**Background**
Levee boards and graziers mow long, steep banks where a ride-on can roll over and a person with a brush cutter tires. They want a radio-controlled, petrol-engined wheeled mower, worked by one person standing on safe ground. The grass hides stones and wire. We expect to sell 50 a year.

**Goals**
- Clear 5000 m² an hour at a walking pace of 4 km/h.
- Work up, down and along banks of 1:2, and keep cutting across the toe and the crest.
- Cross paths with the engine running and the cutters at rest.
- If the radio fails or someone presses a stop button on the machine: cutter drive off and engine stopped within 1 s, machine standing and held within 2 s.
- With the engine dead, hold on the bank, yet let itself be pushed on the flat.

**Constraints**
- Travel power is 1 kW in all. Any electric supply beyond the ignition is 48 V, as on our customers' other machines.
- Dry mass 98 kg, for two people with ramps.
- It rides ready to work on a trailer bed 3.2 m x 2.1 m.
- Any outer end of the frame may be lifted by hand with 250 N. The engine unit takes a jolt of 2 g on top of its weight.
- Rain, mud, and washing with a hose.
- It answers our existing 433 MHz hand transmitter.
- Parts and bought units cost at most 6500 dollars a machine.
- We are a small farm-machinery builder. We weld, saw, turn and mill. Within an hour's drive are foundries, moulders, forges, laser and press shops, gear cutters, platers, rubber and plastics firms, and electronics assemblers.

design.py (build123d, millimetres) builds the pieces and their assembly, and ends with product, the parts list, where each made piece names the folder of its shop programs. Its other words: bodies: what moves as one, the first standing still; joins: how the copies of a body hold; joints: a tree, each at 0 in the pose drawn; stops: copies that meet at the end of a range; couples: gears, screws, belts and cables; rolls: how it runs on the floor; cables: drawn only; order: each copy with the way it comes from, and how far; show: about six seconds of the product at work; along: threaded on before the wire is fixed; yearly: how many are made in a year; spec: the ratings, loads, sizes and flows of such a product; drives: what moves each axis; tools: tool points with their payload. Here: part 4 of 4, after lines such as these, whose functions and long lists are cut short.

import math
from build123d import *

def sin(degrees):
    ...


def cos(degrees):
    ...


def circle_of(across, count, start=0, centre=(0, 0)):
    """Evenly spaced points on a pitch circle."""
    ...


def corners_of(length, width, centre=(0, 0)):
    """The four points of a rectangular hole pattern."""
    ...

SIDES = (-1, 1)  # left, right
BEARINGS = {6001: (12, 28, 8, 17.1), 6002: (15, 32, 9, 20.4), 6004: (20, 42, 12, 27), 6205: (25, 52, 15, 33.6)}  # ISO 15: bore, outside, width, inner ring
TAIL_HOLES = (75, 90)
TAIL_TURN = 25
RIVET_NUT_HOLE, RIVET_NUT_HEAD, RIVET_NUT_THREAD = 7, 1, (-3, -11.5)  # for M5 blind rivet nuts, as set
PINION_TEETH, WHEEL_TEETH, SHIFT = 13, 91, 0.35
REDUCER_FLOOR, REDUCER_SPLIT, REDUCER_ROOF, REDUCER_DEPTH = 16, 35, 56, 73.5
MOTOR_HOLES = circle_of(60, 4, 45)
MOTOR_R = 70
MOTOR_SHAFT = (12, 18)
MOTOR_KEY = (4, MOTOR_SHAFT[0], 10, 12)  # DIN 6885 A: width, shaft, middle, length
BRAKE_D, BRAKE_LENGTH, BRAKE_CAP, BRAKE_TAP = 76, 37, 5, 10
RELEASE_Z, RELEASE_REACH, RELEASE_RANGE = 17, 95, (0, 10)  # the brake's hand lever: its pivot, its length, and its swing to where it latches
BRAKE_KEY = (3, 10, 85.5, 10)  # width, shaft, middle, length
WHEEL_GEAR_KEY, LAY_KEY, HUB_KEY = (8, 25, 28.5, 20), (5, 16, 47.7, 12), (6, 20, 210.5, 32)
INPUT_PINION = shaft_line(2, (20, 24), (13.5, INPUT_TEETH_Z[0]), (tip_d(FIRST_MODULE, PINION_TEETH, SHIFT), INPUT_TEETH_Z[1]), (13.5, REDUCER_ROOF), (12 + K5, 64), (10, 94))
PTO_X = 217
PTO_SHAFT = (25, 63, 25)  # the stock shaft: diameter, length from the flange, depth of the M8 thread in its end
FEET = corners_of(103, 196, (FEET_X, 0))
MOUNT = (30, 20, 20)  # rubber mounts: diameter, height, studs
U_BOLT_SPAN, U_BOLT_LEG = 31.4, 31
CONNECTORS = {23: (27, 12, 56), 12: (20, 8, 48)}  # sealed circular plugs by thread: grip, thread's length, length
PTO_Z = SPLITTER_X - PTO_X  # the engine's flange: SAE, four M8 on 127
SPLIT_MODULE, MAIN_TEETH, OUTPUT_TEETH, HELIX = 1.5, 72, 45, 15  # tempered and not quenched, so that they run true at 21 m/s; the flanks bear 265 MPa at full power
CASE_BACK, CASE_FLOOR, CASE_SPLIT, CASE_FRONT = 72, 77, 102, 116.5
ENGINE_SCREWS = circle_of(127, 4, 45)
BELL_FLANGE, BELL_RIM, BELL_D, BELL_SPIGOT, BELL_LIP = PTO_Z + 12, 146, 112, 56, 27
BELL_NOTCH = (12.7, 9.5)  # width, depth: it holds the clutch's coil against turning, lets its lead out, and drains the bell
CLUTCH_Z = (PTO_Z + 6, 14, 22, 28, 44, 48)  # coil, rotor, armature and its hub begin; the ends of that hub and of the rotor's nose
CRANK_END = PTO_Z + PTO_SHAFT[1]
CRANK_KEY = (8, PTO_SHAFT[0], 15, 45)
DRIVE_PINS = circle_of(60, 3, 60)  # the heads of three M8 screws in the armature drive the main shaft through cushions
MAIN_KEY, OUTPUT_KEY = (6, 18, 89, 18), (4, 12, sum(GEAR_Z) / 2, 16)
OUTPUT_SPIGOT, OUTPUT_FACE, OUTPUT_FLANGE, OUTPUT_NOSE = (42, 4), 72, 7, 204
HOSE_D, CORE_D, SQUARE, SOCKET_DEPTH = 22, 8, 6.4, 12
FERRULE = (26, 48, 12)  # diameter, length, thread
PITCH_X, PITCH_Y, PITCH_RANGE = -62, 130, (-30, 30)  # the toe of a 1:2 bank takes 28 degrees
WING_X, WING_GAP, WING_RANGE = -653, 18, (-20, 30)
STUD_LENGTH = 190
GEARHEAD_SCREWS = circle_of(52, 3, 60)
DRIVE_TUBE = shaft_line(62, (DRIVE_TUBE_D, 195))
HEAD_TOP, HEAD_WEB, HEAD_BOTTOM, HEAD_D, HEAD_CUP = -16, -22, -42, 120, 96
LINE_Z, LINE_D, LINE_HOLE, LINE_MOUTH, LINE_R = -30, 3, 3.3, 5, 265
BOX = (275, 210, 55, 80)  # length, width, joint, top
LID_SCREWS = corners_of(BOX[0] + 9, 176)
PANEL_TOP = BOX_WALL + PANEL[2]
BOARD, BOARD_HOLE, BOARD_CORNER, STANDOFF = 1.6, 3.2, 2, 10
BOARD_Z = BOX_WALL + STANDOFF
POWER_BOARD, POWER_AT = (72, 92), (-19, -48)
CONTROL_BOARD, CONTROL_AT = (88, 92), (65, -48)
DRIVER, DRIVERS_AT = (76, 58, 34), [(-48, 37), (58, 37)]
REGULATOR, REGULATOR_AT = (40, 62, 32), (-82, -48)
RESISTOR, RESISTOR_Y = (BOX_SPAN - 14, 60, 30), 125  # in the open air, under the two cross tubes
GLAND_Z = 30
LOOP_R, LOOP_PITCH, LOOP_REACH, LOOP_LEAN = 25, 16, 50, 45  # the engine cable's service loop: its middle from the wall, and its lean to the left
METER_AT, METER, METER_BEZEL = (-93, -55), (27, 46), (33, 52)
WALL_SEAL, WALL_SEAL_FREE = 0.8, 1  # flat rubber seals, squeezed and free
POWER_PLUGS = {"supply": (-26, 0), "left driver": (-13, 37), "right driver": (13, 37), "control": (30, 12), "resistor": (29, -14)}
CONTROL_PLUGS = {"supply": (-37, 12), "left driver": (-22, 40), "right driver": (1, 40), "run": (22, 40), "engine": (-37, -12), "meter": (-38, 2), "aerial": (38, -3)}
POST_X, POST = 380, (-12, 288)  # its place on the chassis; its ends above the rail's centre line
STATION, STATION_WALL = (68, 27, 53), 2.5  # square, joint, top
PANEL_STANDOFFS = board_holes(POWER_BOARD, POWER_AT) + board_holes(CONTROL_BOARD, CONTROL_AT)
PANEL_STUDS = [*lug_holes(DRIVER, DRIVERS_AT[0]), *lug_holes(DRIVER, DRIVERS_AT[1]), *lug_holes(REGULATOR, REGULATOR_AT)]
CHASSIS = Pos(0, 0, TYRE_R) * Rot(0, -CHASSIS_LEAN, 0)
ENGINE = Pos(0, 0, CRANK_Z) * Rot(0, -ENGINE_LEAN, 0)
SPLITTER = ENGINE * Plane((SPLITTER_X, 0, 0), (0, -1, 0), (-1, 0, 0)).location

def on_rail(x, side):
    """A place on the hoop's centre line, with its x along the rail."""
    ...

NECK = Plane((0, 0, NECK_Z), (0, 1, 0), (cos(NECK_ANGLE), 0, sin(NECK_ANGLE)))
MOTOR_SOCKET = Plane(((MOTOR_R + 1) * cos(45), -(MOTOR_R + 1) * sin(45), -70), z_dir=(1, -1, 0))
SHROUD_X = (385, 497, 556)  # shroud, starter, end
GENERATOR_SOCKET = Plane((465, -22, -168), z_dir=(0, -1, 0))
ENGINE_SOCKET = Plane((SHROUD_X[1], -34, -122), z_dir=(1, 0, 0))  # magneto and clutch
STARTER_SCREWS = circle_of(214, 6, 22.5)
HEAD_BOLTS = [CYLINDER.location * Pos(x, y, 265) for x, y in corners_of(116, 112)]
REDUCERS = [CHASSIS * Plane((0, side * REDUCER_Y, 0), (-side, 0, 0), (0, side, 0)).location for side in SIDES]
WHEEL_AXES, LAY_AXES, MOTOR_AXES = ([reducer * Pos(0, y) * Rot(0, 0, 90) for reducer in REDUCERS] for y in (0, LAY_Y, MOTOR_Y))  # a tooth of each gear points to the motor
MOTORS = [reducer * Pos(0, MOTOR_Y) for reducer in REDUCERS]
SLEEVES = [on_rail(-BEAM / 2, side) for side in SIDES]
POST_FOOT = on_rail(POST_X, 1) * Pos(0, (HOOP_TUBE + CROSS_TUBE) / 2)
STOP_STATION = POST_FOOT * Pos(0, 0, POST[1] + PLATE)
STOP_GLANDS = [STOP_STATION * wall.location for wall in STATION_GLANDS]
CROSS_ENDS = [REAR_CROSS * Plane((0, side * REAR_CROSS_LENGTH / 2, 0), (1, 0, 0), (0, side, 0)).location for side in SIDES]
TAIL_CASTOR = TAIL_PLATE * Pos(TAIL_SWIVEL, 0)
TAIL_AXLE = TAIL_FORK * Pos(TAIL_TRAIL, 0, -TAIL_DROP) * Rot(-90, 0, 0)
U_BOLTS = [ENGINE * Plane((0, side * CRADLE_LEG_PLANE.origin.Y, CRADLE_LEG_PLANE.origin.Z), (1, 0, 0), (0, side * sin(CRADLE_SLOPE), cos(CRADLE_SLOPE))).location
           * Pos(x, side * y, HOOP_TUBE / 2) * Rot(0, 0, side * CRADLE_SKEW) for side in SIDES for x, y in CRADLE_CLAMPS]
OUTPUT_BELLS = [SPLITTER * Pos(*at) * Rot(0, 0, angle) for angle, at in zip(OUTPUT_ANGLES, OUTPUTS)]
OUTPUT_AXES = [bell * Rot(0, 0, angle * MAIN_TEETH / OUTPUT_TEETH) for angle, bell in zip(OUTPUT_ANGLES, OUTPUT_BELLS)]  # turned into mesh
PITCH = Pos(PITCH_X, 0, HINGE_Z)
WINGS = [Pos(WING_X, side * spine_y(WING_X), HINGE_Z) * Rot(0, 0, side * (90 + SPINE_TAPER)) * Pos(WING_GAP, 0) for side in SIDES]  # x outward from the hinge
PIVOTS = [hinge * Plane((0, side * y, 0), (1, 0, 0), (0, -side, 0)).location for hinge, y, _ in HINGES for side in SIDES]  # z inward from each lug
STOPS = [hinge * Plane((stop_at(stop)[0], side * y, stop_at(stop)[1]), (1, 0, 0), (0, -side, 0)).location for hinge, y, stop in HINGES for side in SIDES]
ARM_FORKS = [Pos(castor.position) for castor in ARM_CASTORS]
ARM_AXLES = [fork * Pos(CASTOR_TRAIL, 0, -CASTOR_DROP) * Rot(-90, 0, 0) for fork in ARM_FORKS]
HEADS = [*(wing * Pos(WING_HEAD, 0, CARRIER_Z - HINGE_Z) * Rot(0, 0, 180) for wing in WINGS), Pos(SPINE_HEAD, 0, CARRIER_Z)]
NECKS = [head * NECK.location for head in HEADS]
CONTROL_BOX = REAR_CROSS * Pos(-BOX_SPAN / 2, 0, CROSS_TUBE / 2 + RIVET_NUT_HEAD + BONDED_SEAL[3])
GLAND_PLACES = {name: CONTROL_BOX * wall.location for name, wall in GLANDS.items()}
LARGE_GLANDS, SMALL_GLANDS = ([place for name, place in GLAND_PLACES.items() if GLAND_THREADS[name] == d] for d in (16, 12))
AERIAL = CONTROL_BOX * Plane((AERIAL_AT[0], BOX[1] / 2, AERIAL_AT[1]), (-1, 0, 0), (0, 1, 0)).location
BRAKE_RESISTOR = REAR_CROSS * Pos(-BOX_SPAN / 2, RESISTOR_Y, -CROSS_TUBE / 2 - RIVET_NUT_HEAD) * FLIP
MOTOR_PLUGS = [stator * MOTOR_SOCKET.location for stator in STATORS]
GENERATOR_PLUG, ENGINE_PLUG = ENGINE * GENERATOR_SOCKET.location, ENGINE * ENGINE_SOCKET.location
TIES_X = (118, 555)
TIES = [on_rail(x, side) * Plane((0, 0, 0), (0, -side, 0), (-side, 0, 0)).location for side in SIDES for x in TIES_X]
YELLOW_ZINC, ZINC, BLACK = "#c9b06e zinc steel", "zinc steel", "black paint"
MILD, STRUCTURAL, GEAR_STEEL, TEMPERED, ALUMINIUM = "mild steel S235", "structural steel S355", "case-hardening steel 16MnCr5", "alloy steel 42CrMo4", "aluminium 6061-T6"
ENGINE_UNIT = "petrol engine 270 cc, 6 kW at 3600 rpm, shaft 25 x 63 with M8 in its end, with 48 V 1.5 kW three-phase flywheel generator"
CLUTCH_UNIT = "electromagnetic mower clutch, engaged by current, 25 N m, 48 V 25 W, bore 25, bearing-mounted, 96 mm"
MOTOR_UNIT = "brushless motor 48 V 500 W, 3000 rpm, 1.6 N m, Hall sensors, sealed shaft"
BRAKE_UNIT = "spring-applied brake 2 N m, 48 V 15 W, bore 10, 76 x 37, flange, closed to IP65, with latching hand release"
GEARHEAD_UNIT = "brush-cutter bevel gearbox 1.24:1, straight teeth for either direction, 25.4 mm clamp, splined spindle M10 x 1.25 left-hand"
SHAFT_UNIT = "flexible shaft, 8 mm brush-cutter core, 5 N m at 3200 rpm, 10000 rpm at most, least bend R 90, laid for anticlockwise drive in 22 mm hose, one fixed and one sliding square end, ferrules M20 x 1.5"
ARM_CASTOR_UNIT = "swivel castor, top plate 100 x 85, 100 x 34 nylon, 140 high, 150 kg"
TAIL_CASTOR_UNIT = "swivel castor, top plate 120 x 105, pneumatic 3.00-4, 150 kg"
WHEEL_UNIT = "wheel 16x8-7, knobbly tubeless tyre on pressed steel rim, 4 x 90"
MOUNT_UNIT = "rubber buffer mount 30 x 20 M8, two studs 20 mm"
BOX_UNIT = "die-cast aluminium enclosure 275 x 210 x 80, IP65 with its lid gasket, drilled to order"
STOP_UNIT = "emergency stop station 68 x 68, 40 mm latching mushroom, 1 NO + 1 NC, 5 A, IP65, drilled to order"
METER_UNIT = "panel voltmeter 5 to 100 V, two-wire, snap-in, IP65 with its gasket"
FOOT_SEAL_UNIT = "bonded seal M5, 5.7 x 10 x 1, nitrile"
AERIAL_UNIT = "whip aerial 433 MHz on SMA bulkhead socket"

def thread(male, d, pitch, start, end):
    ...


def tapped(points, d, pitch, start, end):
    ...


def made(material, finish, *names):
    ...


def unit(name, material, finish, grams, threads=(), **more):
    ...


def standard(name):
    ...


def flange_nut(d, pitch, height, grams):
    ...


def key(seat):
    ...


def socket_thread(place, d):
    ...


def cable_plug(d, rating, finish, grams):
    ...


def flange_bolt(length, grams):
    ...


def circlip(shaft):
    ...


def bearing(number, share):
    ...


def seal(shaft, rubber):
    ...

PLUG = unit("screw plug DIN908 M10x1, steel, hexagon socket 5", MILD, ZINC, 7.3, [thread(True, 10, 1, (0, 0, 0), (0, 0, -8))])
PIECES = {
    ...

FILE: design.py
    **made(MILD, ZINC, "Wing ear", "Mirrored wing ear", "Wing root", "Wing rail", "Wing tip", "Wing castor plate", "Wing head plate", "Engine cradle", "Head carrier"),
    **made(GEAR_STEEL, "steel", "Input pinion", "Lay shaft", "Lay gear", "Wheel gear", "Main shaft", "Output shaft"),
    **made(TEMPERED, "steel", "Main gear", "Output gear"),
    **made(ALUMINIUM, BLACK, "Reducer inner half", "Reducer outer half", "Axle horn"),
    **made(ALUMINIUM, "aluminium", "Clutch bell", "Splitter case", "Splitter cover", "Output bell", "Drive tube"),
    **made(ALUMINIUM, "#c8322a paint", "Cutter head"),
    **made("card", "grey card", "Reducer gasket", "Motor gasket", "Horn gasket", "Splitter gasket", "Bell gasket", "Output gasket"),
    **made(TEMPERED, "blackened steel", "Wheel shaft"),
    **made("steel C45", ZINC, "Wheel hub"),
    **made("aluminium 5052-H32", "aluminium", "Mounting plate"),
    **made("FR4", "FR4", "Power board", "Control board"),

    "Tail castor plate": unit(TAIL_CASTOR_UNIT, ZINC, ZINC, 520),
    "Tail castor fork": unit(TAIL_CASTOR_UNIT, ZINC, ZINC, 1000),
    "Tail rim": unit(TAIL_CASTOR_UNIT, "steel", "#3fae2a paint", 550),
    "Tail tyre": unit(TAIL_CASTOR_UNIT, "rubber", "black rubber", 800),
    "Arm castor plate": unit(ARM_CASTOR_UNIT, ZINC, ZINC, 260),
    "Arm castor fork": unit(ARM_CASTOR_UNIT, ZINC, ZINC, 300),
    "Arm castor wheel": unit(ARM_CASTOR_UNIT, "PA6", "#efe9cf plastic", 170),
    "Rim": unit(WHEEL_UNIT, "steel", "#d5d8dc paint", 1500),
    "Tyre": unit(WHEEL_UNIT, "rubber", "black rubber", 3000),
    "Motor stator": unit(MOTOR_UNIT, "aluminium", "aluminium", 2100, [socket_thread(MOTOR_SOCKET, 23)]),
    "Motor flange": unit(MOTOR_UNIT, "aluminium", BLACK, 350, tapped(MOTOR_HOLES, 6, 1, 0, -14)),
    "Motor cap": unit(MOTOR_UNIT, "aluminium", BLACK, 300),
    "Motor rotor": unit(MOTOR_UNIT, "steel", "steel", 950),
    "Motor bolt head": unit(MOTOR_UNIT, ZINC, ZINC, 2),
    "Brake body": unit(BRAKE_UNIT, MILD, BLACK, 790),
    "Brake lever": unit(BRAKE_UNIT, MILD, "blackened steel", 55),
    "Brake rotor": unit(BRAKE_UNIT, "steel hub, aluminium disc with linings", "black linings", 53),
    "Motor plug": cable_plug(23, "3 x 30 A and 7 x 7 A", "nickel", 75),
    "Generator plug": cable_plug(23, "3 x 30 A", "black plastic", 70),
    "Engine plug": cable_plug(12, "4 x 4 A, 250 V", "black plastic", 22),
    "Engine block": unit(ENGINE_UNIT, "aluminium", "aluminium", 10000, [thread(False, 8, 1.25, (PTO_X, y, z), (PTO_X + 16, y, z)) for y, z in ENGINE_SCREWS]),
    "Crankshaft": unit(ENGINE_UNIT, "steel", "steel", 2900, tapped([(0, 0)], 8, 1.25, CRANK_END, CRANK_END - PTO_SHAFT[2])),
    "Generator stator": unit(ENGINE_UNIT, "steel", "copper", 2600),
    "Generator rotor": unit(ENGINE_UNIT, "steel", "steel", 3400),
    "Fan shroud": unit(ENGINE_UNIT, "steel", "#0c0c0e paint", 850, [socket_thread(GENERATOR_SOCKET, 23), socket_thread(ENGINE_SOCKET, 12)]),
    "Recoil starter": unit(ENGINE_UNIT, "steel", "#0c0c0e paint", 600),
    "Throttle lever": unit(ENGINE_UNIT, "steel", ZINC, 40),
    "Valve cover": unit(ENGINE_UNIT, "steel", ZINC, 200),
    "Air cleaner": unit(ENGINE_UNIT, "PP", "#2b2d31 plastic", 600),
    "Carburettor": unit(ENGINE_UNIT, "aluminium", "aluminium", 280),
    "Spark plug cap": unit(ENGINE_UNIT, "bakelite", "black plastic", 80),
    "Oil cap": unit(ENGINE_UNIT, "PA6", "#e08a1e plastic", 20),
    "Fuel tank": unit(ENGINE_UNIT, "steel", "#0c0c0e paint", 1700),
    "Fuel cap": unit(ENGINE_UNIT, "steel", "#0c0c0e paint", 100),
    "Silencer": unit(ENGINE_UNIT, "steel", "#2a2828 paint", 2200),
    "Exhaust pipe": unit(ENGINE_UNIT, "steel", "steel", 400),
    "Engine bolt head": unit(ENGINE_UNIT, ZINC, ZINC, 2),
    "Clutch coil": unit(CLUTCH_UNIT, "steel", "blackened steel", 780),
    "Clutch rotor": unit(CLUTCH_UNIT, "steel", "steel", 620),
    "Clutch armature": unit(CLUTCH_UNIT, "steel", "steel", 600, tapped(DRIVE_PINS, 8, 1.25, CLUTCH_Z[4], CLUTCH_Z[3])),
    "Drive cushion": unit("flanged coupling bush 13 x 20 x 9, FKM 90 shore A, for 200 C", "rubber FKM", "black rubber", 3.3),
    "Main washer": unit("support washer DIN 988 18 x 25 x 1.5, hardened", "spring steel", "steel", 2.8),
    "Mount stud": unit(MOUNT_UNIT, ZINC, ZINC, 18.4, [thread(True, 8, 1.25, (0, 0, 0), (0, 0, -MOUNT[2]))]),
    "Mount rubber": unit(MOUNT_UNIT, "rubber, 55 shore a", "black rubber", 12.7),
    "U-bolt": unit("U-bolt M6 for 25.4 mm tube, zinc plated", MILD, ZINC, 25, [thread(True, 6, 1, (0, y, -12), (0, y, -U_BOLT_LEG)) for _, y in circle_of(U_BOLT_SPAN, 2, 90)]),
    "Gearhead": unit(GEARHEAD_UNIT, "aluminium", "aluminium", 300, [*tapped(GEARHEAD_SCREWS, 5, 0.8, 0, 11), thread(False, 5, 0.8, *(NECK.from_local_coords((x, 24, 84)) for x in (-1, -9)))]),
    "Gearhead pinion": unit(GEARHEAD_UNIT, "steel", "steel", 80),
    "Gearhead spindle": unit(GEARHEAD_UNIT, "steel", "steel", 190, [thread(True, 10, 1.25, (0, 0, HEAD_WEB), (0, 0, -35))]),
    "Spindle nut": unit("all-metal flange lock nut M10 x 1.25 left-hand, for brush cutters", "steel, class 8", ZINC, 12, tapped([(0, 0)], 10, 1.25, 0, 10)),
    "Cutting line": unit("nylon trimmer line 3 mm", "PA6", "#9aa23a plastic", 4, flexible=True),
    "Ferrule": unit(SHAFT_UNIT, "steel", ZINC, 195, [thread(True, 20, 1.5, (0, 0, 0), (0, 0, -FERRULE[2]))]),
    "Core head": unit(SHAFT_UNIT, "steel", "steel", 32),
    "Core tail": unit(SHAFT_UNIT, "steel", "steel", 76),
    "Box base": unit(BOX_UNIT, "aluminium", "#aab2c0 paint", 1000, tapped(LID_SCREWS, 4, 0.7, BOX[2], BOX[2] - 8)),
    "Box lid": unit(BOX_UNIT, "aluminium", "#b9c1d0 paint", 650),
    "Motor driver": unit("brushless motor driver 36 to 60 V, 500 W, 25 A peak a phase, supply limited to 14 A, Hall input, speed input 0 to 3.3 V, ramped regenerative braking to 12 A", "aluminium", "aluminium", 220),
    "Regulator": unit("three-phase rectifier-regulator 48 V within 2 V, 35 A", "aluminium", "aluminium", 160),
    "Brake resistor": unit("aluminium-clad brake resistor 3 ohm 400 W in free air, 5 times that for 10 s, IP65, with 150 C opening thermostat", "aluminium", "black paint", 700),
    "Voltmeter": unit(METER_UNIT, "ABS", "#3a2a2e plastic", 18),
    "Voltmeter seal": unit(METER_UNIT, "rubber EPDM", "black rubber", 0.5),
    "Stop base": unit(STOP_UNIT, "PC", "grey plastic", 40),
    "Stop lid": unit(STOP_UNIT, "PC", "yellow plastic", 85),
    "Stop button": unit(STOP_UNIT, "PA6", "red plastic", 14),
    "Aerial": unit(AERIAL_UNIT, "brass", "black plastic", 14, [thread(True, 6.35, 0.7, (0, 0, 0), (0, 0, -10))]),
    "Foot seal ring": unit(FOOT_SEAL_UNIT, ZINC, ZINC, 0.3),
    "Foot seal lip": unit(FOOT_SEAL_UNIT, "rubber NBR", "black rubber", 0.02),
    **{f"{size} gland seal": unit(f"flat sealing ring for cable gland M{d}, 1 thick", "rubber NBR", "black rubber", 0.1) for size, d in (("Large", 16), ("Small", 12))},
    **{f"{size} gland nut": unit(f"thin panel nut M{d}x1.5, hexagon {d + 3}, 2.8 thick, brass", "brass", "brass", grams, tapped([(0, 0)], d, 1.5, 0, 2.8)) for size, d, grams in (("Large", 16, 2.9), ("Small", 12, 2.2))},
    "Aerial seal": unit(AERIAL_UNIT, "rubber NBR", "black rubber", 0.05),
    "Aerial nut": unit(AERIAL_UNIT, "brass", "brass", 0.5, tapped([(0, 0)], 6.35, 0.7, 0, 2)),
    "Cable tie": unit("cable tie 4.8 x 200, nylon, 220 N", "PA6", "white plastic", 1.5, flexible=True),
    "Pivot bush": unit("flanged sintered bush 10 x 16 x 8, flange 22 x 3", "sintered bronze SINT-A50, oil-soaked", "bronze", 10),
    "Pivot screw": unit("shoulder screw 10 x 20, M8, ISO 7379, 12.9, shoulder f9", "alloy steel 12.9", ZINC, 26.6, [thread(True, 8, 1.25, (0, 0, -2.8), (0, 0, -13))]),
    "Wheel bolt": flange_bolt(16, 25),
    "Tail bolt": flange_bolt(20, 27),
    "Plug ring": unit("flat sealing ring DIN 7603 10 x 14 x 1, copper, for M10", "copper, annealed", "copper", 0.64),
    "Reducer plug": PLUG,
    "Oil plug": PLUG,
    "Breather": {**PLUG, "bought": "gearbox breather plug M10x1, brass", "material": "brass", "finish": "brass"},
    "Rivet nut": unit("steel rivet nut M5 with flat head and closed end, for walls of 0.5 to 3 mm", ZINC, ZINC, 2.5, tapped([(0, 0)], 5, 0.8, *RIVET_NUT_THREAD)),
    "Tube plug": unit("ribbed tube end plug for tube dia. 32 x 1-3", "polyethylene", "black plastic", 4),
    "Cross tube plug": unit("ribbed tube end plug for tube 19 x 19 x 1-2", "polyethylene", "white plastic", 2),
    "Tail nut": flange_nut(10, 1.5, 10, 12),
    **dict.fromkeys(("Mount nut", "Castor nut"), flange_nut(8, 1.25, 8, 7.9)),
    **{name: key(seat) for name, seat in (("Brake key", BRAKE_KEY), ("Output key", OUTPUT_KEY), ("Lay key", LAY_KEY), ("Main key", MAIN_KEY), ("Hub key", HUB_KEY), ("Wheel gear key", WHEEL_GEAR_KEY),
                                          ("Clutch key", CRANK_KEY), ("Motor key", MOTOR_KEY))},
    **{name: circlip(shaft) for name, shaft in (("Output circlip", 12), ("Main circlip", 18))},
    **{name: seal(shaft, rubber) for name, shaft, rubber in (("Input seal", 10, "nbr"), ("Output seal", 15, "fkm"), ("Main seal", 25, "fkm"), ("Horn seal", 25, "nbr"))},
    **{f"{number} {ring} ring": bearing(number, share) for number in BEARINGS for ring, share in (("inner", 0.3), ("outer", 0.7))},
    **{name: standard(size) for size, names in {
        "ISO4017 M8x25": ["Clutch screw"], "ISO4017 M8x20": ["Axle bolt", "Castor bolt"], "ISO4762 M8x12": ["Drive screw"], "ISO4762 M8x16": ["Stop screw"], "ISO4762 M5x12": ["Resistor screw"], "ISO4762 M4x8": ["Station screw"],
        "ISO4762 M8x25": ["Engine screw"], "ISO4762 M6x50": ["Reducer screw"], "ISO4762 M6x25": ["Cover screw"], "ISO4762 M6x20": ["Motor screw", "Horn screw"], "ISO4762 M6x14": ["Case screw"],
        "ISO4762 M5x16": ["Box screw", "Output screw", "Gearhead screw", "Clamp screw"], "ISO4762 M4x45": ["Brake screw"], "ISO4762 M4x12": ["Lid screw"], "ISO7045 M3x6": ["Board screw"],
        "ISO4032 M8": ["Stud lock nut", "Lower height nut", "Upper height nut"], "ISO10511 M4": ["Module nut"], "ISO7040 M16": ["Hub nut"], "ISO7040 M6": ["U-bolt nut"],
        "ISO7089 M16": ["Hub washer"], "ISO2338 5x16": ["Reducer dowel", "Splitter dowel"], f"ROD M8x{STUD_LENGTH}": ["Height stud"],
        f"STANDOFF M3x{STANDOFF}": ["Standoff"], "STUD M4x12": ["Module stud"], "GLAND M16": ["Large gland"], "GLAND M12": ["Small gland"]}.items() for name in names},
}


def some(name, k=0, each=1):
    """The k-th run of copies of a piece."""
    return [f"{name}-{k * each + i + 1}" for i in range(each)]


def one(name, k=0):
    return f"{name}-{k + 1}"


def ones(k, *names):
    return [one(name, k) for name in names]


def point(place, *xyz):
    return [round(v, 3) for v in (place * Pos(*xyz or (0, 0, 0))).position]


def way(place, *xyz):
    return [round(v, 5) for v in ((place * Pos(*xyz or (0, 0, 1))).position - place.position).normalized()]


def rings(number, k):
    return ones(k, f"{number} inner ring", f"{number} outer ring")


HANDS = ("left", "right")
ARMS = ("left", "right", "centre")
ARM_BODIES = ("left wing", "right wing", "spine")
LAY_BEARINGS = [(k, 2 + k) for k in (0, 1)]  # which of the 6002s stand where
OUTPUT_BEARING_COPIES = [(4 + k, 7 + k) for k in (0, 1, 2)]
MAIN_BEARING = 10
SPINE_EARS, WING_EARS = ("Spine ear", "Mirrored spine ear"), ("Wing ear", "Mirrored wing ear")


def head_parts(k):
    return [*ones(k, "Head carrier", "Gearhead", "Drive tube", "Clamp screw", "Arm castor plate"), one("Ferrule", 3 + k), *some("Gearhead screw", k, 3),
            *(copy for name in ("Height stud", "Stud lock nut", "Lower height nut", "Upper height nut", "Castor bolt", "Castor nut") for copy in some(name, k, 4))]


BODIES = {
    "chassis": ["Axle beam-1"],
    "tail fork": ["Tail castor fork-1"],
    "tail wheel": ["Tail rim-1", "Tail tyre-1"],
    "crank": ones(0, "Crankshaft", "Generator rotor", "Clutch rotor", "Clutch key", "Clutch screw"),
    "main shaft": [*ones(0, "Main shaft", "Main gear", "Main key", "Main washer", "Main circlip", "Clutch armature"), *some("Drive screw", 0, 3), *some("Drive cushion", 0, 3), one("6004 inner ring", 2),
                   one("6002 inner ring", MAIN_BEARING)],
    "spine": [*ones(0, "Spine nose", "Spine root", "Spine castor plate", "Spine head plate", *SPINE_EARS), *some("Spine rail", 0, 2), *some("Spine skid", 0, 2), *some("Wing lug", 0, 4), *some("Pivot bush", 0, 4),
              *some("Pivot screw", 2, 2), *some("Stop screw", 2, 2), *head_parts(2)],
}
for k, hand in enumerate(HANDS):
    BODIES[f"{hand} wheel"] = [*ones(k, "Wheel shaft", "Wheel gear", "Wheel gear key", "Wheel hub", "Hub key", "Hub washer", "Hub nut", "Rim", "Tyre", "6004 inner ring", "6205 inner ring"), *some("Wheel bolt", k, 4)]
    BODIES[f"{hand} lay shaft"] = [*ones(k, "Lay shaft", "Lay gear", "Lay key"), *(one("6002 inner ring", n) for n in LAY_BEARINGS[k])]
    BODIES[f"{hand} rotor"] = ones(k, "Motor rotor", "Input pinion", "Motor key", "Brake rotor", "Brake key", "6001 inner ring")
    BODIES[f"{hand} wing"] = [*ones(k, "Wing root", "Wing tip", "Wing castor plate", "Wing head plate", *WING_EARS), *(copy for name in ("Wing rail", "Pivot screw", "Stop screw") for copy in some(name, k, 2)), *head_parts(k)]
    BODIES[f"{hand} release"] = ones(k, "Brake lever")
for k, arm in enumerate(ARMS):
    BODIES[f"{arm} output"] = [*ones(k, "Output shaft", "Output gear", "Output key", "Output circlip", "Core head"), *(one("6002 inner ring", n) for n in OUTPUT_BEARING_COPIES[k])]
    BODIES[f"{arm} bevel"] = ones(k, "Gearhead pinion", "Core tail")
    BODIES[f"{arm} cutter"] = ones(k, "Gearhead spindle", "Cutter head", "Spindle nut", "Cutting line")
    BODIES[f"{arm} fork"] = ones(k, "Arm castor fork")
    BODIES[f"{arm} castor"] = ones(k, "Arm castor wheel")


def hinge(body, on, place, *axis, **more):
    return {"name": body, "type": "hinge", "on": on, "moves": body, "at": point(place), "axis": way(place, *axis), **more}


JOINTS = [
    hinge("tail fork", "chassis", TAIL_CASTOR),
    hinge("tail wheel", "tail fork", TAIL_AXLE),
    hinge("crank", "chassis", SPLITTER),
    hinge("main shaft", "chassis", SPLITTER * Pos(0, 0, CASE_FLOOR)),
    hinge("spine", "chassis", PITCH, 0, 1, 0, range=PITCH_RANGE, holds_by="load"),  # spine and wings float: nothing holds them but the ground under their castors and skids
]
for k, (hand, side) in enumerate(zip(HANDS, SIDES)):
    JOINTS += [hinge(f"{hand} {body}", "chassis", axes[k] * Pos(0, 0, REDUCER_SPLIT), 0, 0, -side) for body, axes in (("wheel", WHEEL_AXES), ("lay shaft", LAY_AXES), ("rotor", MOTOR_AXES))]
    JOINTS += [hinge(f"{hand} wing", "spine", WINGS[k], 0, -1, 0, range=WING_RANGE, holds_by="load")]
    JOINTS += [hinge(f"{hand} release", "chassis", MOTORS[k] * Pos(0, 0, REDUCER_DEPTH + RELEASE_Z), 1, 0, 0, range=RELEASE_RANGE, holds_by=ones(k, "Brake lever", "Brake body"))]
for k, (arm, body) in enumerate(zip(ARMS, ARM_BODIES)):
    JOINTS += [hinge(f"{arm} output", "chassis", OUTPUT_AXES[k] * Pos(0, 0, CASE_FRONT)), hinge(f"{arm} bevel", body, NECKS[k] * Pos(0, 0, 40), 0, 0, -1), hinge(f"{arm} cutter", body, HEADS[k]),
               hinge(f"{arm} fork", body, ARM_FORKS[k]), hinge(f"{arm} castor", f"{arm} fork", ARM_AXLES[k])]

STAGE = WHEEL_TEETH / PINION_TEETH
COUPLES = [{"follows": "main shaft", "drive": "crank", "ratio": 1, "friction": True, "between": ["Clutch armature-1", "Clutch rotor-1"]}]
for k, hand in enumerate(HANDS):
    COUPLES += [{"follows": f"{hand} lay shaft", "drive": f"{hand} wheel", "ratio": -STAGE, "between": ones(k, "Lay shaft", "Wheel gear")},
                {"follows": f"{hand} rotor", "drive": f"{hand} lay shaft", "ratio": -STAGE, "between": ones(k, "Input pinion", "Lay gear")}]
for k, arm in enumerate(ARMS):
    COUPLES += [{"follows": f"{arm} output", "drive": "main shaft", "ratio": -MAIN_TEETH / OUTPUT_TEETH, "between": [one("Output gear", k), "Main gear-1"]},
                {"follows": f"{arm} bevel", "drive": f"{arm} output", "ratio": 1, "cable": True},  # the flexible shaft's core is turned, not pulled
                {"follows": f"{arm} cutter", "drive": f"{arm} bevel", "ratio": 1 / 1.24, "unit": True, "between": ones(k, "Gearhead spindle", "Gearhead pinion")}]


def joined(how, first, *others):
    return [[first, other, how] for other in others]


# All welds are MIG fillets, made before plating.
# The splitter runs in 50 ml of synthetic gear oil, up to its level plug, and each reducer in 450 g of fluid grease, which reaches the lay gear.
# Screws, studs and ferrules in tapped holes, but for the box's lid screws and the serrated wheel bolts, are set in medium threadlocker,
# which also seals the axle bolts' through holes; they are listed as plain threads
JOINS = [
    *joined("weld", "Axle beam-1", *(copy for name in ("Axle plate", "Pitch lug", "Hoop sleeve", "Sleeve gusset") for copy in some(name, 0, 2))),
    *joined("weld", "Hoop-1", *some("Hoop sleeve", 0, 2), *ones(0, "Tail plate", "Front cross tube", "Rear cross tube", "Stop post")),
    *joined("weld", "Stop post-1", "Stop plate-1"),
    *joined("press", "Rear cross tube-1", *some("Cross tube plug", 0, 2)),
    *joined("weld", "Spine root-1", *ones(0, *SPINE_EARS)),
    *joined("press", "Splitter case-1", *some("Splitter dowel", 0, 2)),
    *joined("press", "Clutch bell-1", "Main seal-1"),
    *joined("press", "Main shaft-1", one("6004 inner ring", 2), *some("Drive cushion", 0, 3)),
    *joined("press", "Splitter cover-1", one("6002 outer ring", MAIN_BEARING)),
    *joined("snap", "Main shaft-1", "Main circlip-1"),
    *joined("press", "Mounting plate-1", *some("Standoff", 0, len(PANEL_STANDOFFS)), *some("Module stud", 0, len(PANEL_STUDS))),
    *joined("snap", "Box lid-1", "Voltmeter-1"),
    *joined("crimp", "Front cross tube-1", *some("Rivet nut", 0, 2), "Rivet nut-5"),
    *joined("crimp", "Rear cross tube-1", *some("Rivet nut", 1, 2), "Rivet nut-6"),
    *joined("tie", "Hoop-1", *some("Cable tie", 0, len(TIES))),
]
for k in (0, 1):
    JOINS += [
        *joined("weld", one("Spine rail", k), one("Spine skid", k), *ones(0, "Spine nose", "Spine root", "Spine castor plate", "Spine head plate"), *some("Wing lug", k, 2)),
        *joined("weld", one("Wing root", k), *ones(k, *WING_EARS)),
        *joined("weld", one("Hoop sleeve", k), one("Sleeve gusset", k)),
        *(join for rail in some("Wing rail", k, 2) for join in joined("weld", rail, *ones(k, "Wing root", "Wing tip", "Wing castor plate", "Wing head plate"))),
        *joined("press", one("Pitch lug", k), one("Pivot bush", 4 + k)),
        *joined("press", one("Hoop sleeve", k), one("Tube plug", k)),
        *([lug, bush, "press"] for lug, bush in zip(some("Wing lug", k, 2), some("Pivot bush", k, 2))),
        *joined("press", one("Reducer inner half", k), *some("Reducer dowel", k, 2)),
        *joined("press", one("Reducer outer half", k), one("Input seal", k)),
        *joined("press", one("Axle horn", k), one("Horn seal", k)),
        *joined("press", one("Input pinion", k), one("6001 inner ring", k)),
        *joined("press", one("Lay shaft", k), one("Lay gear", k), *(one("6002 inner ring", n) for n in LAY_BEARINGS[k])),
        *joined("press", one("Wheel shaft", k), *ones(k, "Wheel gear", "6004 inner ring", "6205 inner ring", "Wheel hub")),
    ]
for k in (0, 1, 2):
    JOINS += [
        *joined("press", one("Output bell", k), one("Output seal", k)),
        *joined("press", one("Output shaft", k), *(one("6002 inner ring", n) for n in OUTPUT_BEARING_COPIES[k])),
        *joined("snap", one("Output shaft", k), one("Output circlip", k)),
        *joined("clamp", one("Gearhead", k), one("Drive tube", k)),
    ]


def step(copies, place=None, travel=0, side=(0, 0, 1)):
    """Puts copies from that side of a place; a negative travel means from the opposite side."""
    copies = [copies] if isinstance(copies, str) else copies
    return {"put": copies, **({"from": way(place, *(math.copysign(1, travel) * v for v in side)), "travel": abs(travel)} if place else {})}


def side_step(copy, place, side, *moves):
    """Puts a nut or a group where there is no straight way, from the side that it is on."""
    return {"put": [copy], "path": [point(Location((0, 0, 0), place.orientation), x, math.copysign(y, side), z) for x, y, z in moves]}


def group(name, steps, place=None, travel=0, side=(0, 0, 1)):
    return [{"group": name, "steps": steps}, step("@" + name, place, travel, side)]


X, Y, WORLD = (1, 0, 0), (0, 1, 0), Pos(0, 0, 0)


def chassis_steps():
    hoop = [step("Hoop-1"), *(step(one("Hoop sleeve", k), on_rail(0, side), -110, X) for k, side in enumerate(SIDES)), step("Tail plate-1", CHASSIS, 40), step("Front cross tube-1", CHASSIS, 40),
            step("Rear cross tube-1", CHASSIS, -40)]
    return [step("Axle beam-1"), *(step(one(name, k), REDUCERS[k], travel) for name, travel in (("Pitch lug", 230), ("Sleeve gusset", 90), ("Axle plate", 30)) for k in (0, 1)), *group("hoop", hoop, CHASSIS, -90),
            step("Stop post-1", POST_FOOT, 30, Y), step("Stop plate-1", POST_FOOT, 30), *(step(one("Cross tube plug", k), CROSS_ENDS[k], 20) for k in (0, 1)),
            *(step(one("Pivot bush", 4 + k), PIVOTS[4 + k], 20) for k in (0, 1)), *(step(one("Tube plug", k), SLEEVES[k], -20, X) for k in (0, 1))]


def reducer_steps(k):
    out, hand = REDUCERS[k], HANDS[k]
    motor = [step([*ones(k, "Motor stator", "Motor flange", "Motor cap", "Motor rotor"), *some("Motor bolt head", k, 4)]), step(one("Motor key", k), MOTOR_AXES[k], 15, X),
             step(one("Motor gasket", k), out, 30)]
    pinion = [step(one("Input pinion", k)), step(rings(6001, k), out, 45)]  # the socket's end stands on the anvil
    # The pinion comes down beside the lay gear, moves in with its neck at the gear's teeth, and slides down on to the motor's shaft
    pinion_way = [(0, 0, MOTOR_SHAFT[1] - INPUT_PINION[0][1]), (0, 6, 0), (0, 0, 60)]
    wheel = [step(one("Wheel shaft", k)), step(one("Wheel gear key", k), WHEEL_AXES[k], 15, X), step(one("Wheel gear", k), out, -45), step(rings(6004, k), out, -20),
             step(rings(6205, k), out, 100)]
    lay = [step(one("Lay shaft", k)), step(one("Lay key", k), LAY_AXES[k], 15, X), step(one("Lay gear", k), out, 30), step(rings(6002, LAY_BEARINGS[k][0]), out, -15), step(rings(6002, LAY_BEARINGS[k][1]), out, 15)]
    gears = [*group(f"{hand} wheel shaft", wheel), *group(f"{hand} lay shaft", lay, out, 60, Y)]
    outer = [step(one("Reducer outer half", k)), step(one("Input seal", k), out, -45)]
    horn = [step(one("Axle horn", k)), step(one("Horn seal", k), out, -125), step(one("Horn gasket", k), out, -10)]
    return [step(one("Reducer inner half", k)), step(some("Reducer dowel", k, 2), out, 20), *group(f"{hand} motor", motor, out, -30), step(some("Motor screw", k, 4), out, 50),
            *group(f"{hand} gears", gears, out, 100), {"group": f"{hand} pinion", "steps": pinion}, side_step(f"@{hand} pinion", out, 1, *pinion_way), step(one("Reducer gasket", k), out, 240),
            *group(f"{hand} outer half", outer, out, 240), step(some("Reducer screw", k, 6), out, 60),
            *group(f"{hand} horn", horn, out, 200), step(some("Horn screw", k, 4), out, 30), step(one("Plug ring", k), out, 20), step(one("Reducer plug", k), out, 20),
            step(one("Brake key", k), MOTOR_AXES[k], 15, X),
            step(ones(k, "Brake body", "Brake rotor", "Brake lever"), out, 40), step(some("Brake screw", k, 3), out, 60), step(one("Hub key", k), WHEEL_AXES[k], 15, X), step(one("Wheel hub", k), out, 75),
            step(one("Hub washer", k), out, 35), step(one("Hub nut", k), out, 35)]


def output_steps(k):
    rear, front = OUTPUT_BEARING_COPIES[k]
    shaft = [step(one("Output shaft", k)), step(rings(6002, rear), SPLITTER, -45), step(rings(6002, front), SPLITTER, 50)]
    return [step(one("Output bell", k)), step(one("Output seal", k), SPLITTER, -55), *group(f"{ARMS[k]} output shaft", shaft, SPLITTER, -85), step(one("Output gasket", k), SPLITTER, -45)]


def power_steps():
    engine = ones(0, "Engine block", "Crankshaft", "Generator stator", "Generator rotor", "Fan shroud", "Recoil starter", "Valve cover", "Air cleaner", "Carburettor", "Spark plug cap", "Oil cap",
                  "Throttle lever", "Fuel tank", "Fuel cap", "Silencer", "Exhaust pipe") + some("Engine bolt head", 0, len(STARTER_SCREWS + HEAD_BOLTS) + 1)
    shaft = [step("Main shaft-1"), step(some("Drive cushion", 0, 3), SPLITTER, -15)]
    bell = [step("Clutch bell-1"), step("Main seal-1", SPLITTER, 30), *group("main shaft", shaft, SPLITTER, -140), step(rings(6004, 2), SPLITTER, 50)]
    cover = [step("Splitter cover-1"), step(rings(6002, MAIN_BEARING), SPLITTER, -20)]
    for k, arm in enumerate(ARMS):
        cover += [*group(f"{arm} output", output_steps(k), SPLITTER, 45), step(some("Output screw", k, 3), SPLITTER, 25), step(one("Output key", k), OUTPUT_AXES[k], 12, X),
                  step(one("Output gear", k), SPLITTER, -25), step(one("Output circlip", k), SPLITTER, -10)]
    return [step(engine), step("Clutch key-1", SPLITTER, 15, X), step(ones(0, "Clutch coil", "Clutch rotor", "Clutch armature"), SPLITTER, 70), step("Clutch screw-1", SPLITTER, 30),
            step(some("Drive screw", 0, 3), SPLITTER, 20), *group("clutch bell", bell, SPLITTER, 80), step(some("Engine screw", 0, 4), SPLITTER, 30), step("Bell gasket-1", SPLITTER, 50),
            step("Splitter case-1", SPLITTER, 50), step(some("Case screw", 0, 4), SPLITTER, 45), step("Main washer-1", SPLITTER, 40), step("Main key-1", SPLITTER, 12, X),
            step("Main gear-1", SPLITTER, 40), step("Main circlip-1", SPLITTER, 20), step("Splitter gasket-1", SPLITTER, 20), {"group": "splitter cover", "steps": cover},
            {**step("@splitter cover", SPLITTER, 40), "lead": round(math.pi * SPLIT_MODULE * MAIN_TEETH / sin(HELIX)), "at": point(SPLITTER)},  # it turns with the helix as the gears slide into mesh
            step(some("Splitter dowel", 0, 2), SPLITTER, 30), step(some("Cover screw", 0, 6), SPLITTER, 35), step(some("Plug ring", 1, 2), SPLITTER, 20), step(["Oil plug-1", "Breather-1"], SPLITTER, 20),
            step("Plug ring-5", SPLITTER, -20), step("Oil plug-2", SPLITTER, -20)]


def fitting_steps(k):
    """An arm's castor and cutter head."""
    head = [step(one("Head carrier", k)), step(ones(k, "Gearhead", "Gearhead pinion", "Gearhead spindle"), WORLD, 50), step(some("Gearhead screw", k, 3), WORLD, -25), step(some("Height stud", k, 4), WORLD, 20),
            step(some("Stud lock nut", k, 4), WORLD, 190), step(some("Lower height nut", k, 4), WORLD, 160)]
    return [step(ones(k, "Arm castor plate", "Arm castor fork", "Arm castor wheel"), WORLD, -30), step(some("Castor bolt", k, 4), WORLD, -22), step(some("Castor nut", k, 4), WORLD, 45),
            *group(f"{ARMS[k]} head", head, WORLD, -160), step(some("Upper height nut", k, 4), WORLD, 145),
            step(one("Cutter head", k), WORLD, -30), step(one("Spindle nut", k), WORLD, -25), {"put": [one("Cutting line", k)], "in_place": "threaded"}]


def spine_steps():
    return [step("Spine root-1"), *(step(one("Spine rail", k), WORLD, 50) for k in (0, 1)), step("Spine nose-1", WORLD, 50), step(ones(0, *SPINE_EARS), WORLD, 30, X),
            step(["Spine castor plate-1", "Spine head plate-1", *some("Spine skid", 0, 2)], WORLD, -30), *(step(some("Wing lug", k, 2), WINGS[k], 30, X) for k in (0, 1)),
            *(step(one("Pivot bush", n), PIVOTS[n], 20) for n in range(4)), *fitting_steps(2)]


def wing_steps(k):
    return [step(one("Wing root", k)), *(step(ear, WINGS[k], 30 * side, Y) for ear, side in zip(ones(k, *WING_EARS), SIDES)), step(some("Wing rail", k, 2), WINGS[k], 30, X),
            step(one("Wing tip", k), WINGS[k], 40, X), step(ones(k, "Wing castor plate", "Wing head plate"), WORLD, -30), *fitting_steps(k)]


def pivot_steps(k):
    return [entry for n in (2 * k, 2 * k + 1) for entry in (step(one("Pivot screw", n), PIVOTS[n], -40), step(one("Stop screw", n), STOPS[n], -30))]


def shaft_steps(k):
    """A flexible shaft. Neither ferrule swivels: the first is screwed in while the hose is free, the drive tube is screwed on to the second, and only then is it pushed home and clamped."""
    tail = [step([one("Ferrule", 3 + k), one("Core tail", k)]), step(one("Drive tube", k), NECKS[k], -160)]
    return [step(ones(k, "Ferrule", "Core head"), SPLITTER, 40), *group(f"{ARMS[k]} shaft's tail", tail, NECKS[k], 65), step(one("Clamp screw", k), NECKS[k], 20, X)]


def gland_steps(size, places, first=0):
    return [step(one(f"{size} {part}", k), place, travel) for k, place in enumerate(places, first) for part, travel in (("gland seal", 10), ("gland", 15), ("gland nut", -8))]

def box_steps():
    panel = [step("Mounting plate-1"), step(some("Standoff", 0, len(PANEL_STANDOFFS)), CONTROL_BOX, -15), step(some("Module stud", 0, len(PANEL_STUDS)), CONTROL_BOX, -15),
             step([*some("Motor driver", 0, 2), "Regulator-1"], CONTROL_BOX, 20), step(some("Module nut", 0, len(PANEL_STUDS)), CONTROL_BOX, 45),
             step(["Power board-1", "Control board-1"], CONTROL_BOX, 45), step(some("Board screw", 0, len(PANEL_STANDOFFS)), CONTROL_BOX, 45)]
    return [step(some("Rivet nut", 0, 4), CONTROL_BOX, 20), step(some("Rivet nut", 2, 2), BRAKE_RESISTOR, 20), step("Brake resistor-1", BRAKE_RESISTOR, 30), step(some("Resistor screw", 0, 2), BRAKE_RESISTOR, 40),
            *(step(ones(k, "Foot seal ring", "Foot seal lip"), CONTROL_BOX, 20) for k in range(4)), step("Box base-1", CONTROL_BOX, 60),
            *group("panel", panel, CONTROL_BOX, 70), step(some("Box screw", 0, 4), CONTROL_BOX, 90), *gland_steps("Large", LARGE_GLANDS), *gland_steps("Small", SMALL_GLANDS),
            step(ones(0, "Aerial", "Aerial seal"), AERIAL, 15), step("Aerial nut-1", AERIAL, -12),
            *group("lid", [step("Box lid-1"), step(ones(0, "Voltmeter", "Voltmeter seal"), CONTROL_BOX, 25)], CONTROL_BOX, 60), step(some("Lid screw", 0, 4), CONTROL_BOX, 40)]


def station_steps():
    return [step("Stop base-1", STOP_STATION, 30), step(some("Station screw", 0, 4), STOP_STATION, 40), *gland_steps("Small", STOP_GLANDS, len(SMALL_GLANDS)),
            step(ones(0, "Stop lid", "Stop button"), STOP_STATION, 30)]


ORDER = chassis_steps()
for k, hand in enumerate(HANDS):
    ORDER += [*group(f"{hand} drive", reducer_steps(k), REDUCERS[k], 180), step(some("Axle bolt", k, 4), REDUCERS[k], -25)]
ORDER += [step(ones(0, "Tail castor plate", "Tail castor fork", "Tail rim", "Tail tyre"), CHASSIS, -60),
          *(side_step(one("Tail nut", n), CHASSIS, y, (0, 30, 0), (0, 0, -16), (0, 160, 0)) for n, (_, y) in enumerate(corners_of(*TAIL_HOLES))), step(some("Tail bolt", 0, 4), CHASSIS, 30),
          step("Engine cradle-1", CHASSIS, -110)]
for n, place in enumerate(U_BOLTS):
    ORDER += [step(one("U-bolt", n), place, 50), step(some("U-bolt nut", n, 2), place, -20)]
ORDER += [*(step([one("Mount stud", n), one("Mount rubber", n), one("Mount stud", 4 + n)], ENGINE, 30) for n in range(4)), step(some("Mount nut", 0, 4), ENGINE, -20),
          *group("power unit", power_steps(), ENGINE, 320), *(side_step(one("Mount nut", 4 + n), ENGINE, y, (0, 0, 12), (0, 80, 0)) for n, (_, y) in enumerate(FEET)),
          *group("spine", spine_steps(), WORLD, -80, X), *pivot_steps(2)]
for k, hand in enumerate(HANDS):
    ORDER += [*group(f"{hand} wing", wing_steps(k), WINGS[k], 60, X), *pivot_steps(k)]
for k in (0, 1, 2):
    ORDER += shaft_steps(k)
ORDER += [*box_steps(), *station_steps(), step("Generator plug-1", GENERATOR_PLUG, 20), step("Engine plug-1", ENGINE_PLUG, 15)]
for k, side in enumerate(SIDES):
    ORDER += [{"put": [one("Motor plug", k)], "path": [[round(15 * v, 3) for v in way(MOTOR_PLUGS[k])], [40, 0, 20], [0, side * 260, 0]]},
              step(ones(k, "Rim", "Tyre"), REDUCERS[k], 150), step(some("Wheel bolt", k, 4), REDUCERS[k], 110)]
ORDER += [{"put": some("Cable tie", 0, len(TIES)), "in_place": "tied"}]


def via(place, xyz, heading, body="chassis"):
    return [body, point(place, *xyz), way(place, *heading)]


def cable(d, finish, *points):
    return {"d": d, "finish": finish, "through": [p for entry in points for p in (entry if isinstance(entry[0], list) else [entry])]}


def hose(k, *points):
    """A flexible shaft: its core runs from a splitter output to a gearhead's pinion. The side hoses are 900 long and the centre one 815: they reach with the spine
    right down, and bend to R 200 on level ground and to R 145 with spine and wings right up."""
    # It arches free between its ferrules; the points in between move with the spine
    return cable(HOSE_D, "black rubber", via(OUTPUT_BELLS[k], (0, 0, OUTPUT_NOSE + FERRULE[1] - 2), (0, 0, 1), f"{ARMS[k]} output"), *(via(WORLD, xyz, heading, "spine") for xyz, heading in points),
                 via(NECKS[k], (0, 0, DRIVE_TUBE[-1][1] + FERRULE[1] - 2), (0, 0, -1), f"{ARMS[k]} bevel"))


def inside(xyz, heading):
    return via(CONTROL_BOX, xyz, heading)


def plug(name, heading, plugs=POWER_PLUGS, board=POWER_AT):
    """A cable leaves (1) or enters (-1) an upright plug on a board."""
    return inside((board[0] + plugs[name][0], board[1] + plugs[name][1], BOARD_Z + BOARD), (0, 0, heading))


def control_plug(name, heading):
    return plug(name, heading, CONTROL_PLUGS, CONTROL_AT)


def module_top(size, centre, x, y, heading):
    return inside((centre[0] + x, centre[1] + y, PANEL_TOP + size[2]), (0, 0, heading))


def through_gland(name):
    return [via(GLAND_PLACES[name], (0, 0, z), (0, 0, 1)) for z in (-8, 26)]


def along_rail(x, side, inward=17, up=-3, heading=-1):
    return via(on_rail(x, side), (0, -side * inward, up), (heading, 0, 0))


def into_plug(place, thread):
    return via(place, (0, 0, CONNECTORS[thread][2]), (0, 0, -1))


def to_motor(k):
    """Over the cradle's leg, through the front tie and up to the motor's plug."""
    side = SIDES[k]
    return [via(ENGINE, (222, side * 196, -170), (-1, side * 0.1, -0.1)), along_rail(TIES_X[0], side), via(CHASSIS, (86, side * 220, -10), (0.1, side * 0.3, 1)), via(CHASSIS, (100, side * 241, 26), (0.2, side * 0.5, 1)),
            into_plug(MOTOR_PLUGS[k], 23)]


def service_loop(name):
    """One turn outside a gland in the box's front: the engine rocks on its mounts without pulling at its cable, and the plug comes off."""
    centre = GLAND_PLACES[name] * Pos(0, 0, LOOP_REACH) * Rot(0, 0, -LOOP_LEAN) * Pos(0, LOOP_R, 0)
    return [via(centre, (LOOP_PITCH * (turn - 180) / 180, -LOOP_R * cos(turn), LOOP_R * sin(turn)), (0.1, sin(turn), cos(turn))) for turn in (90, 180, 270)]


def from_station(k):
    """From a contact block, out through its gland."""
    return [via(STOP_GLANDS[k], (0, 0, z), (0, 0, 1)) for z in (15 - STATION[0] / 2, 24)]


def lock_lead(k):
    front = SIDES[k]
    return cable(4, "black rubber", via(MOTORS[k], (front * (MOTOR_R - 3), 0, -16), (front, 0, 0)), via(MOTORS[k], (front * 82, 0, 2), (0, 0, 1)), via(MOTORS[k], (front * 64, 0, 86), (-front * 0.4, 0, 1)),
                 via(MOTORS[k], (front * BRAKE_D / 2, 0, 104), (-front, 0, 0)))


# Supply rails; there is no battery.
#   generator, three-phase, 1.5 kW, 25 A a phase -> plug -> black cable, 3 x 2.5 mm2 -> regulator -> 48 V (46 to 50 V), 31 A, 2 x 4 mm2 -> power board (30 A fuse, capacitors)
#   48 V, 12 A each, limited to 14 A, 2 x 2.5 mm2: power board -> left and right motor driver. The peak of 25 A is a phase current, which they give up to half speed
#   over 56 V and down to 53.5 V, 19 A, 2 x 1.5 mm2: brake chopper -> 3 ohm resistor; that is 1050 W, and both drivers feed back 850 W at most
#   48 V, 1.3 A: power board (3 A fuse) -> control board -> 2 A fuse -> brakes and clutch;  -> 12 V 0.5 A (relay, run line) -> 3.3 V 0.15 A (processor, radio)
# Each wheel motor: its driver -> white cable (3 x 1.5 mm2, five Hall cores, two lock cores) -> plug on the motor; the lock cores run on from the motor to its 48 V 0.3 A brake.
# Each driver: six cores from the control board (run, throttle, reverse, return, and the lock's pair from its MOSFET, which joins the white cable there).
# Cutter clutch, 48 V 0.5 A: its MOSFET on the control board -> engine cable (with the magneto's pair) -> plug on the engine -> coil. It needs the run line and the operator's command.
# Run line, 12 V: processor's switch -> stop button's opening contact -> resistor's thermostat. When it drops, or any supply or lead fails, the clutch lets go and the wheels stop:
# the drivers ramp to rest in 1 s, and then the locks close. The ignition relay earths the magneto 0.1 s after it has dropped, and is held in for 5 s after the generator has died.
# The stop button's closing contact earths the magneto by a lead of its own: it needs no supply, and the engine can't start while the button is latched.
# The processor drops the run line when the radio is silent for 0.3 s, or when the tilt switch opens. After a start it waits 5 s for the first packet, with the wheels locked and the clutch off.
# It cuts the speed to a third while the motors feed back, so that a stop downhill leaves the tail on the ground. The voltmeter reads the 48 V rail.
# Inside the box, each run of loose cores is drawn as one cable
CABLES = [
    hose(0, ((-388, 167, 310), (-0.96, -0.1, -0.25)), ((-595, 22, 306), (-0.42, -0.88, 0.21))),
    hose(1, ((-494, -136, 336), (-0.79, 0.36, -0.49)), ((-642, 57, 285), (-0.27, 0.94, 0.19))),
    hose(2, ((-235, -46, 314), (-0.83, -0.2, 0.51)), ((-405, -50, 413), (-0.97, 0.08, 0.24))),
    cable(9, "black rubber", inside((REGULATOR_AT[0] - REGULATOR[0] / 2, -70, GLAND_Z), (-1, 0, 0)), through_gland("generator"), inside((-193, -100, 38), (0, -1, 0.25)), inside((-160, -130, 52), (1, 0, 0.2)),
          inside((-92, -134, 66), (1, 0, 0)), inside((-62, -142, 38), (0, -0.2, -1)), inside((-95, -152, 10), (-1, -0.1, 0)), along_rail(TIES_X[1], -1, 18),
          via(ENGINE, (486, -158, -170), (-0.75, 0.65, 0)), into_plug(GENERATOR_PLUG, 23)),
    cable(8, "white plastic", inside((DRIVERS_AT[0][0] - DRIVER[0] / 2, 24, GLAND_Z), (-1, 0, 0)), through_gland("left motor"), via(ENGINE, (545, -45, -144), (-0.6, -0.8, -0.1)),
          via(ENGINE, (425, -146, -142), (-0.9, -0.35, -0.1)), to_motor(0)),
    cable(8, "white plastic", inside((48, DRIVERS_AT[1][1] + DRIVER[1] / 2, GLAND_Z), (0, 1, 0)), through_gland("right motor"), inside((20, 156, 46), (-1, 0, 0.4)), inside((-70, 160, 62), (-1, 0, -0.1)),
          along_rail(TIES_X[1], 1, 17, -0.5), via(ENGINE, (410, 184, -160), (-1, 0, 0)), to_motor(1)),
    lock_lead(0),
    lock_lead(1),
    cable(5, "black rubber", control_plug("engine", 1), inside((4, -62, 64), (-1, 0.1, 0)), inside((-60, -24, 52), (-1, 0.2, -0.2)), inside((-102, -30, 48), (-1, -0.1, -0.4)), through_gland("engine"),
          service_loop("engine"), into_plug(ENGINE_PLUG, 12)),
    cable(4, "black rubber", via(SPLITTER, (0, -BELL_RIM / 2, PTO_Z + BELL_NOTCH[1] / 2), (0, -1, 0)), via(ENGINE, (211, 30, -100), (0, 1, 0)), via(ENGINE, (235, 104, -90), (1, 0.1, 0.1)),
          via(ENGINE, (SHROUD_X[0], 104, -80), (1, 0, 0))),
    cable(4, "black rubber", from_station(0), via(POST_FOOT, (80, -12, POST[1] - 8), (-0.2, -0.1, -1)), via(POST_FOOT, (44, -40, 200), (0, -0.4, -1)), via(ENGINE, (410, 136, -16), (0, -1, 0))),
    cable(4, "black rubber", from_station(1), via(POST_FOOT, (80, 10, POST[1] - 8), (-0.2, -0.1, -1)), via(POST_FOOT, (14, 0, 170), (0, 0, -1)), via(POST_FOOT, (50, -66, 20), (0.7, -0.1, -1)),
          along_rail(TIES_X[1], 1, 17, -7.5, 1), inside((-50, 150, 26), (1, 0, 0.1)), [via(GLAND_PLACES["stop"], (0, 0, z), (0, 0, -1)) for z in (26, -8)],
          inside((-5, 72, 52), (1, -0.7, 0.4)), inside((70, 22, 60), (0.7, -1, 0)), control_plug("run", -1)),
    cable(7, "black rubber", plug("resistor", 1), inside((4, -40, 68), (-0.2, 1, 0)), inside((-30, 62, 60), (-0.8, 1, -0.1)), through_gland("resistor"), inside((-192, 106, 4), (0, 0.7, -0.7)),
          via(BRAKE_RESISTOR, (-RESISTOR[0] / 2 - 40, -8, 18), (1, 0, 0)), via(BRAKE_RESISTOR, (-RESISTOR[0] / 2, -8, 18), (1, 0, 0))),
    cable(1.8, "yellow plastic", inside((CONTROL_AT[0] + CONTROL_PLUGS["run"][0] + 3.5, CONTROL_AT[1] + CONTROL_PLUGS["run"][1], BOARD_Z + BOARD), (0, 0, 1)), inside((78, 40, 66), (-0.6, 1, 0)),
          inside((-40, 88, 50), (-1, 0, -0.1)), via(GLAND_PLACES["resistor"], (-5.5, 0, WALL_SEAL - 8), (0, 0, 1))),
    cable(7, "red plastic", module_top(REGULATOR, REGULATOR_AT, 5, 18, 1), inside((-61, -38, 58), (1, -0.5, 0)), plug("supply", -1)),
    cable(6, "red plastic", plug("left driver", 1), inside((-36, 8, 58), (-0.2, 1, 0)), module_top(DRIVER, DRIVERS_AT[0], 8, -10, -1)),
    cable(6, "red plastic", plug("right driver", 1), inside((12, 8, 60), (1, 1, 0)), module_top(DRIVER, DRIVERS_AT[1], -28, -10, -1)),
    cable(2.5, "red plastic", plug("control", 1), inside((19, -36, 40), (1, 0, 0)), control_plug("supply", -1)),
    cable(4, "grey plastic", control_plug("left driver", 1), inside((14, 24, 69), (-1, 0.8, 0)), module_top(DRIVER, DRIVERS_AT[0], 30, 13, -1)),
    cable(4, "grey plastic", control_plug("right driver", 1), inside((67, 10, 56), (0, 1, 0)), module_top(DRIVER, DRIVERS_AT[1], 9, -10, -1)),
    cable(3, "black rubber", control_plug("aerial", 1), inside((102, 20, 50), (0, 1, 0)), via(AERIAL, (0, 0, WALL_SEAL - 10), (0, 0, 1))),
    cable(2, "red plastic", control_plug("meter", 1), inside((5, -52, 71), (-1, 0, 0)), inside((METER_AT[0] + METER[0] / 2, METER_AT[1], 68), (-1, 0, 0))),
]

MOTOR_TORQUE, MOTOR_RPM, EFFICIENCY = 1.6, 3000, 0.94
WHEEL_TORQUE = round(MOTOR_TORQUE * STAGE**2 * EFFICIENCY)

product = {
    "name": "Radio-controlled levee mower",
    "yearly": 50,
    "pieces": PIECES,
    "bodies": BODIES,
    "joins": JOINS,
    "joints": JOINTS,
    "stops": [*({"joint": "spine", "at": angle, "between": ["Stop screw-5", "Pitch lug-1"]} for angle in PITCH_RANGE),
              *({"joint": f"{hand} wing", "at": angle, "between": ones(2 * k, "Stop screw", "Wing lug")} for k, hand in enumerate(HANDS) for angle in WING_RANGE)],
    "couples": COUPLES,
    "drives": [*({"joint": f"{hand} wheel", "by": ones(k, "Motor stator", "Motor rotor"), "rated": WHEEL_TORQUE, "peak": 2 * WHEEL_TORQUE, "speed": round(MOTOR_RPM * 6 / STAGE**2), "brake": True}
                 for k, hand in enumerate(HANDS)),
               {"joint": "crank", "by": ["Engine block-1", "Crankshaft-1"], "rated": 16, "peak": 18, "speed": 3600 * 6}],
    # A head cuts with its line's two ends; the tool point is the centre of their circle
    "tools": [{"on": one("Cutter head", k), "at": point(head, 0, 0, LINE_Z), "payload_kg": 0} for k, head in enumerate(HEADS)],
    "rolls": {"along": [-1, 0, 0], "wheels": [*([f"{hand} wheel", one("Tyre", k)] for k, hand in enumerate(HANDS)), ["tail wheel", "Tail tyre-1"],
                                              *([f"{arm} castor", one("Arm castor wheel", k)] for k, arm in enumerate(ARMS))]},
    "cables": CABLES,
    "order": ORDER,
    "show": [{"move": {"crank": 360, "tail fork": -TAIL_TURN, "roll": 150}, "seconds": 1},
             {"move": {"crank": 1080, "roll": 700}, "seconds": 1.5, "steady": True},
             {"move": {"crank": 1620, "roll": 1050, "left wing": 28, "spine": 5, "left fork": 30, "centre fork": -20}, "seconds": 1.2, "steady": True},
             {"move": {"crank": 2160, "roll": 1400, "left wing": 0, "right wing": 28, "spine": 9, "left fork": 0, "right fork": -30}, "seconds": 1.2, "steady": True},
             {"move": {"crank": 2700, "roll": 1750, "right wing": 0, "spine": 0, "right fork": 0, "centre fork": 0}, "seconds": 1.2, "steady": True}],
    "spec": {"grams": 98000,
             "volts": 48, "watts": 1000,
             "loads": [*({"joint": f"{hand} wheel", "newton_metres": 2 * WHEEL_TORQUE} for hand in HANDS),
                       {"on": "Wing tip-1", "newtons": 250, "way": [0, 0, 1]}, {"on": "Spine nose-1", "newtons": 250, "way": [0, 0, 1]},  # lifted by hand
                       {"on": "Engine block-1", "newtons": 740, "way": [0, 0, -1]}]},  # a jolt of 2 g on top of its weight
}
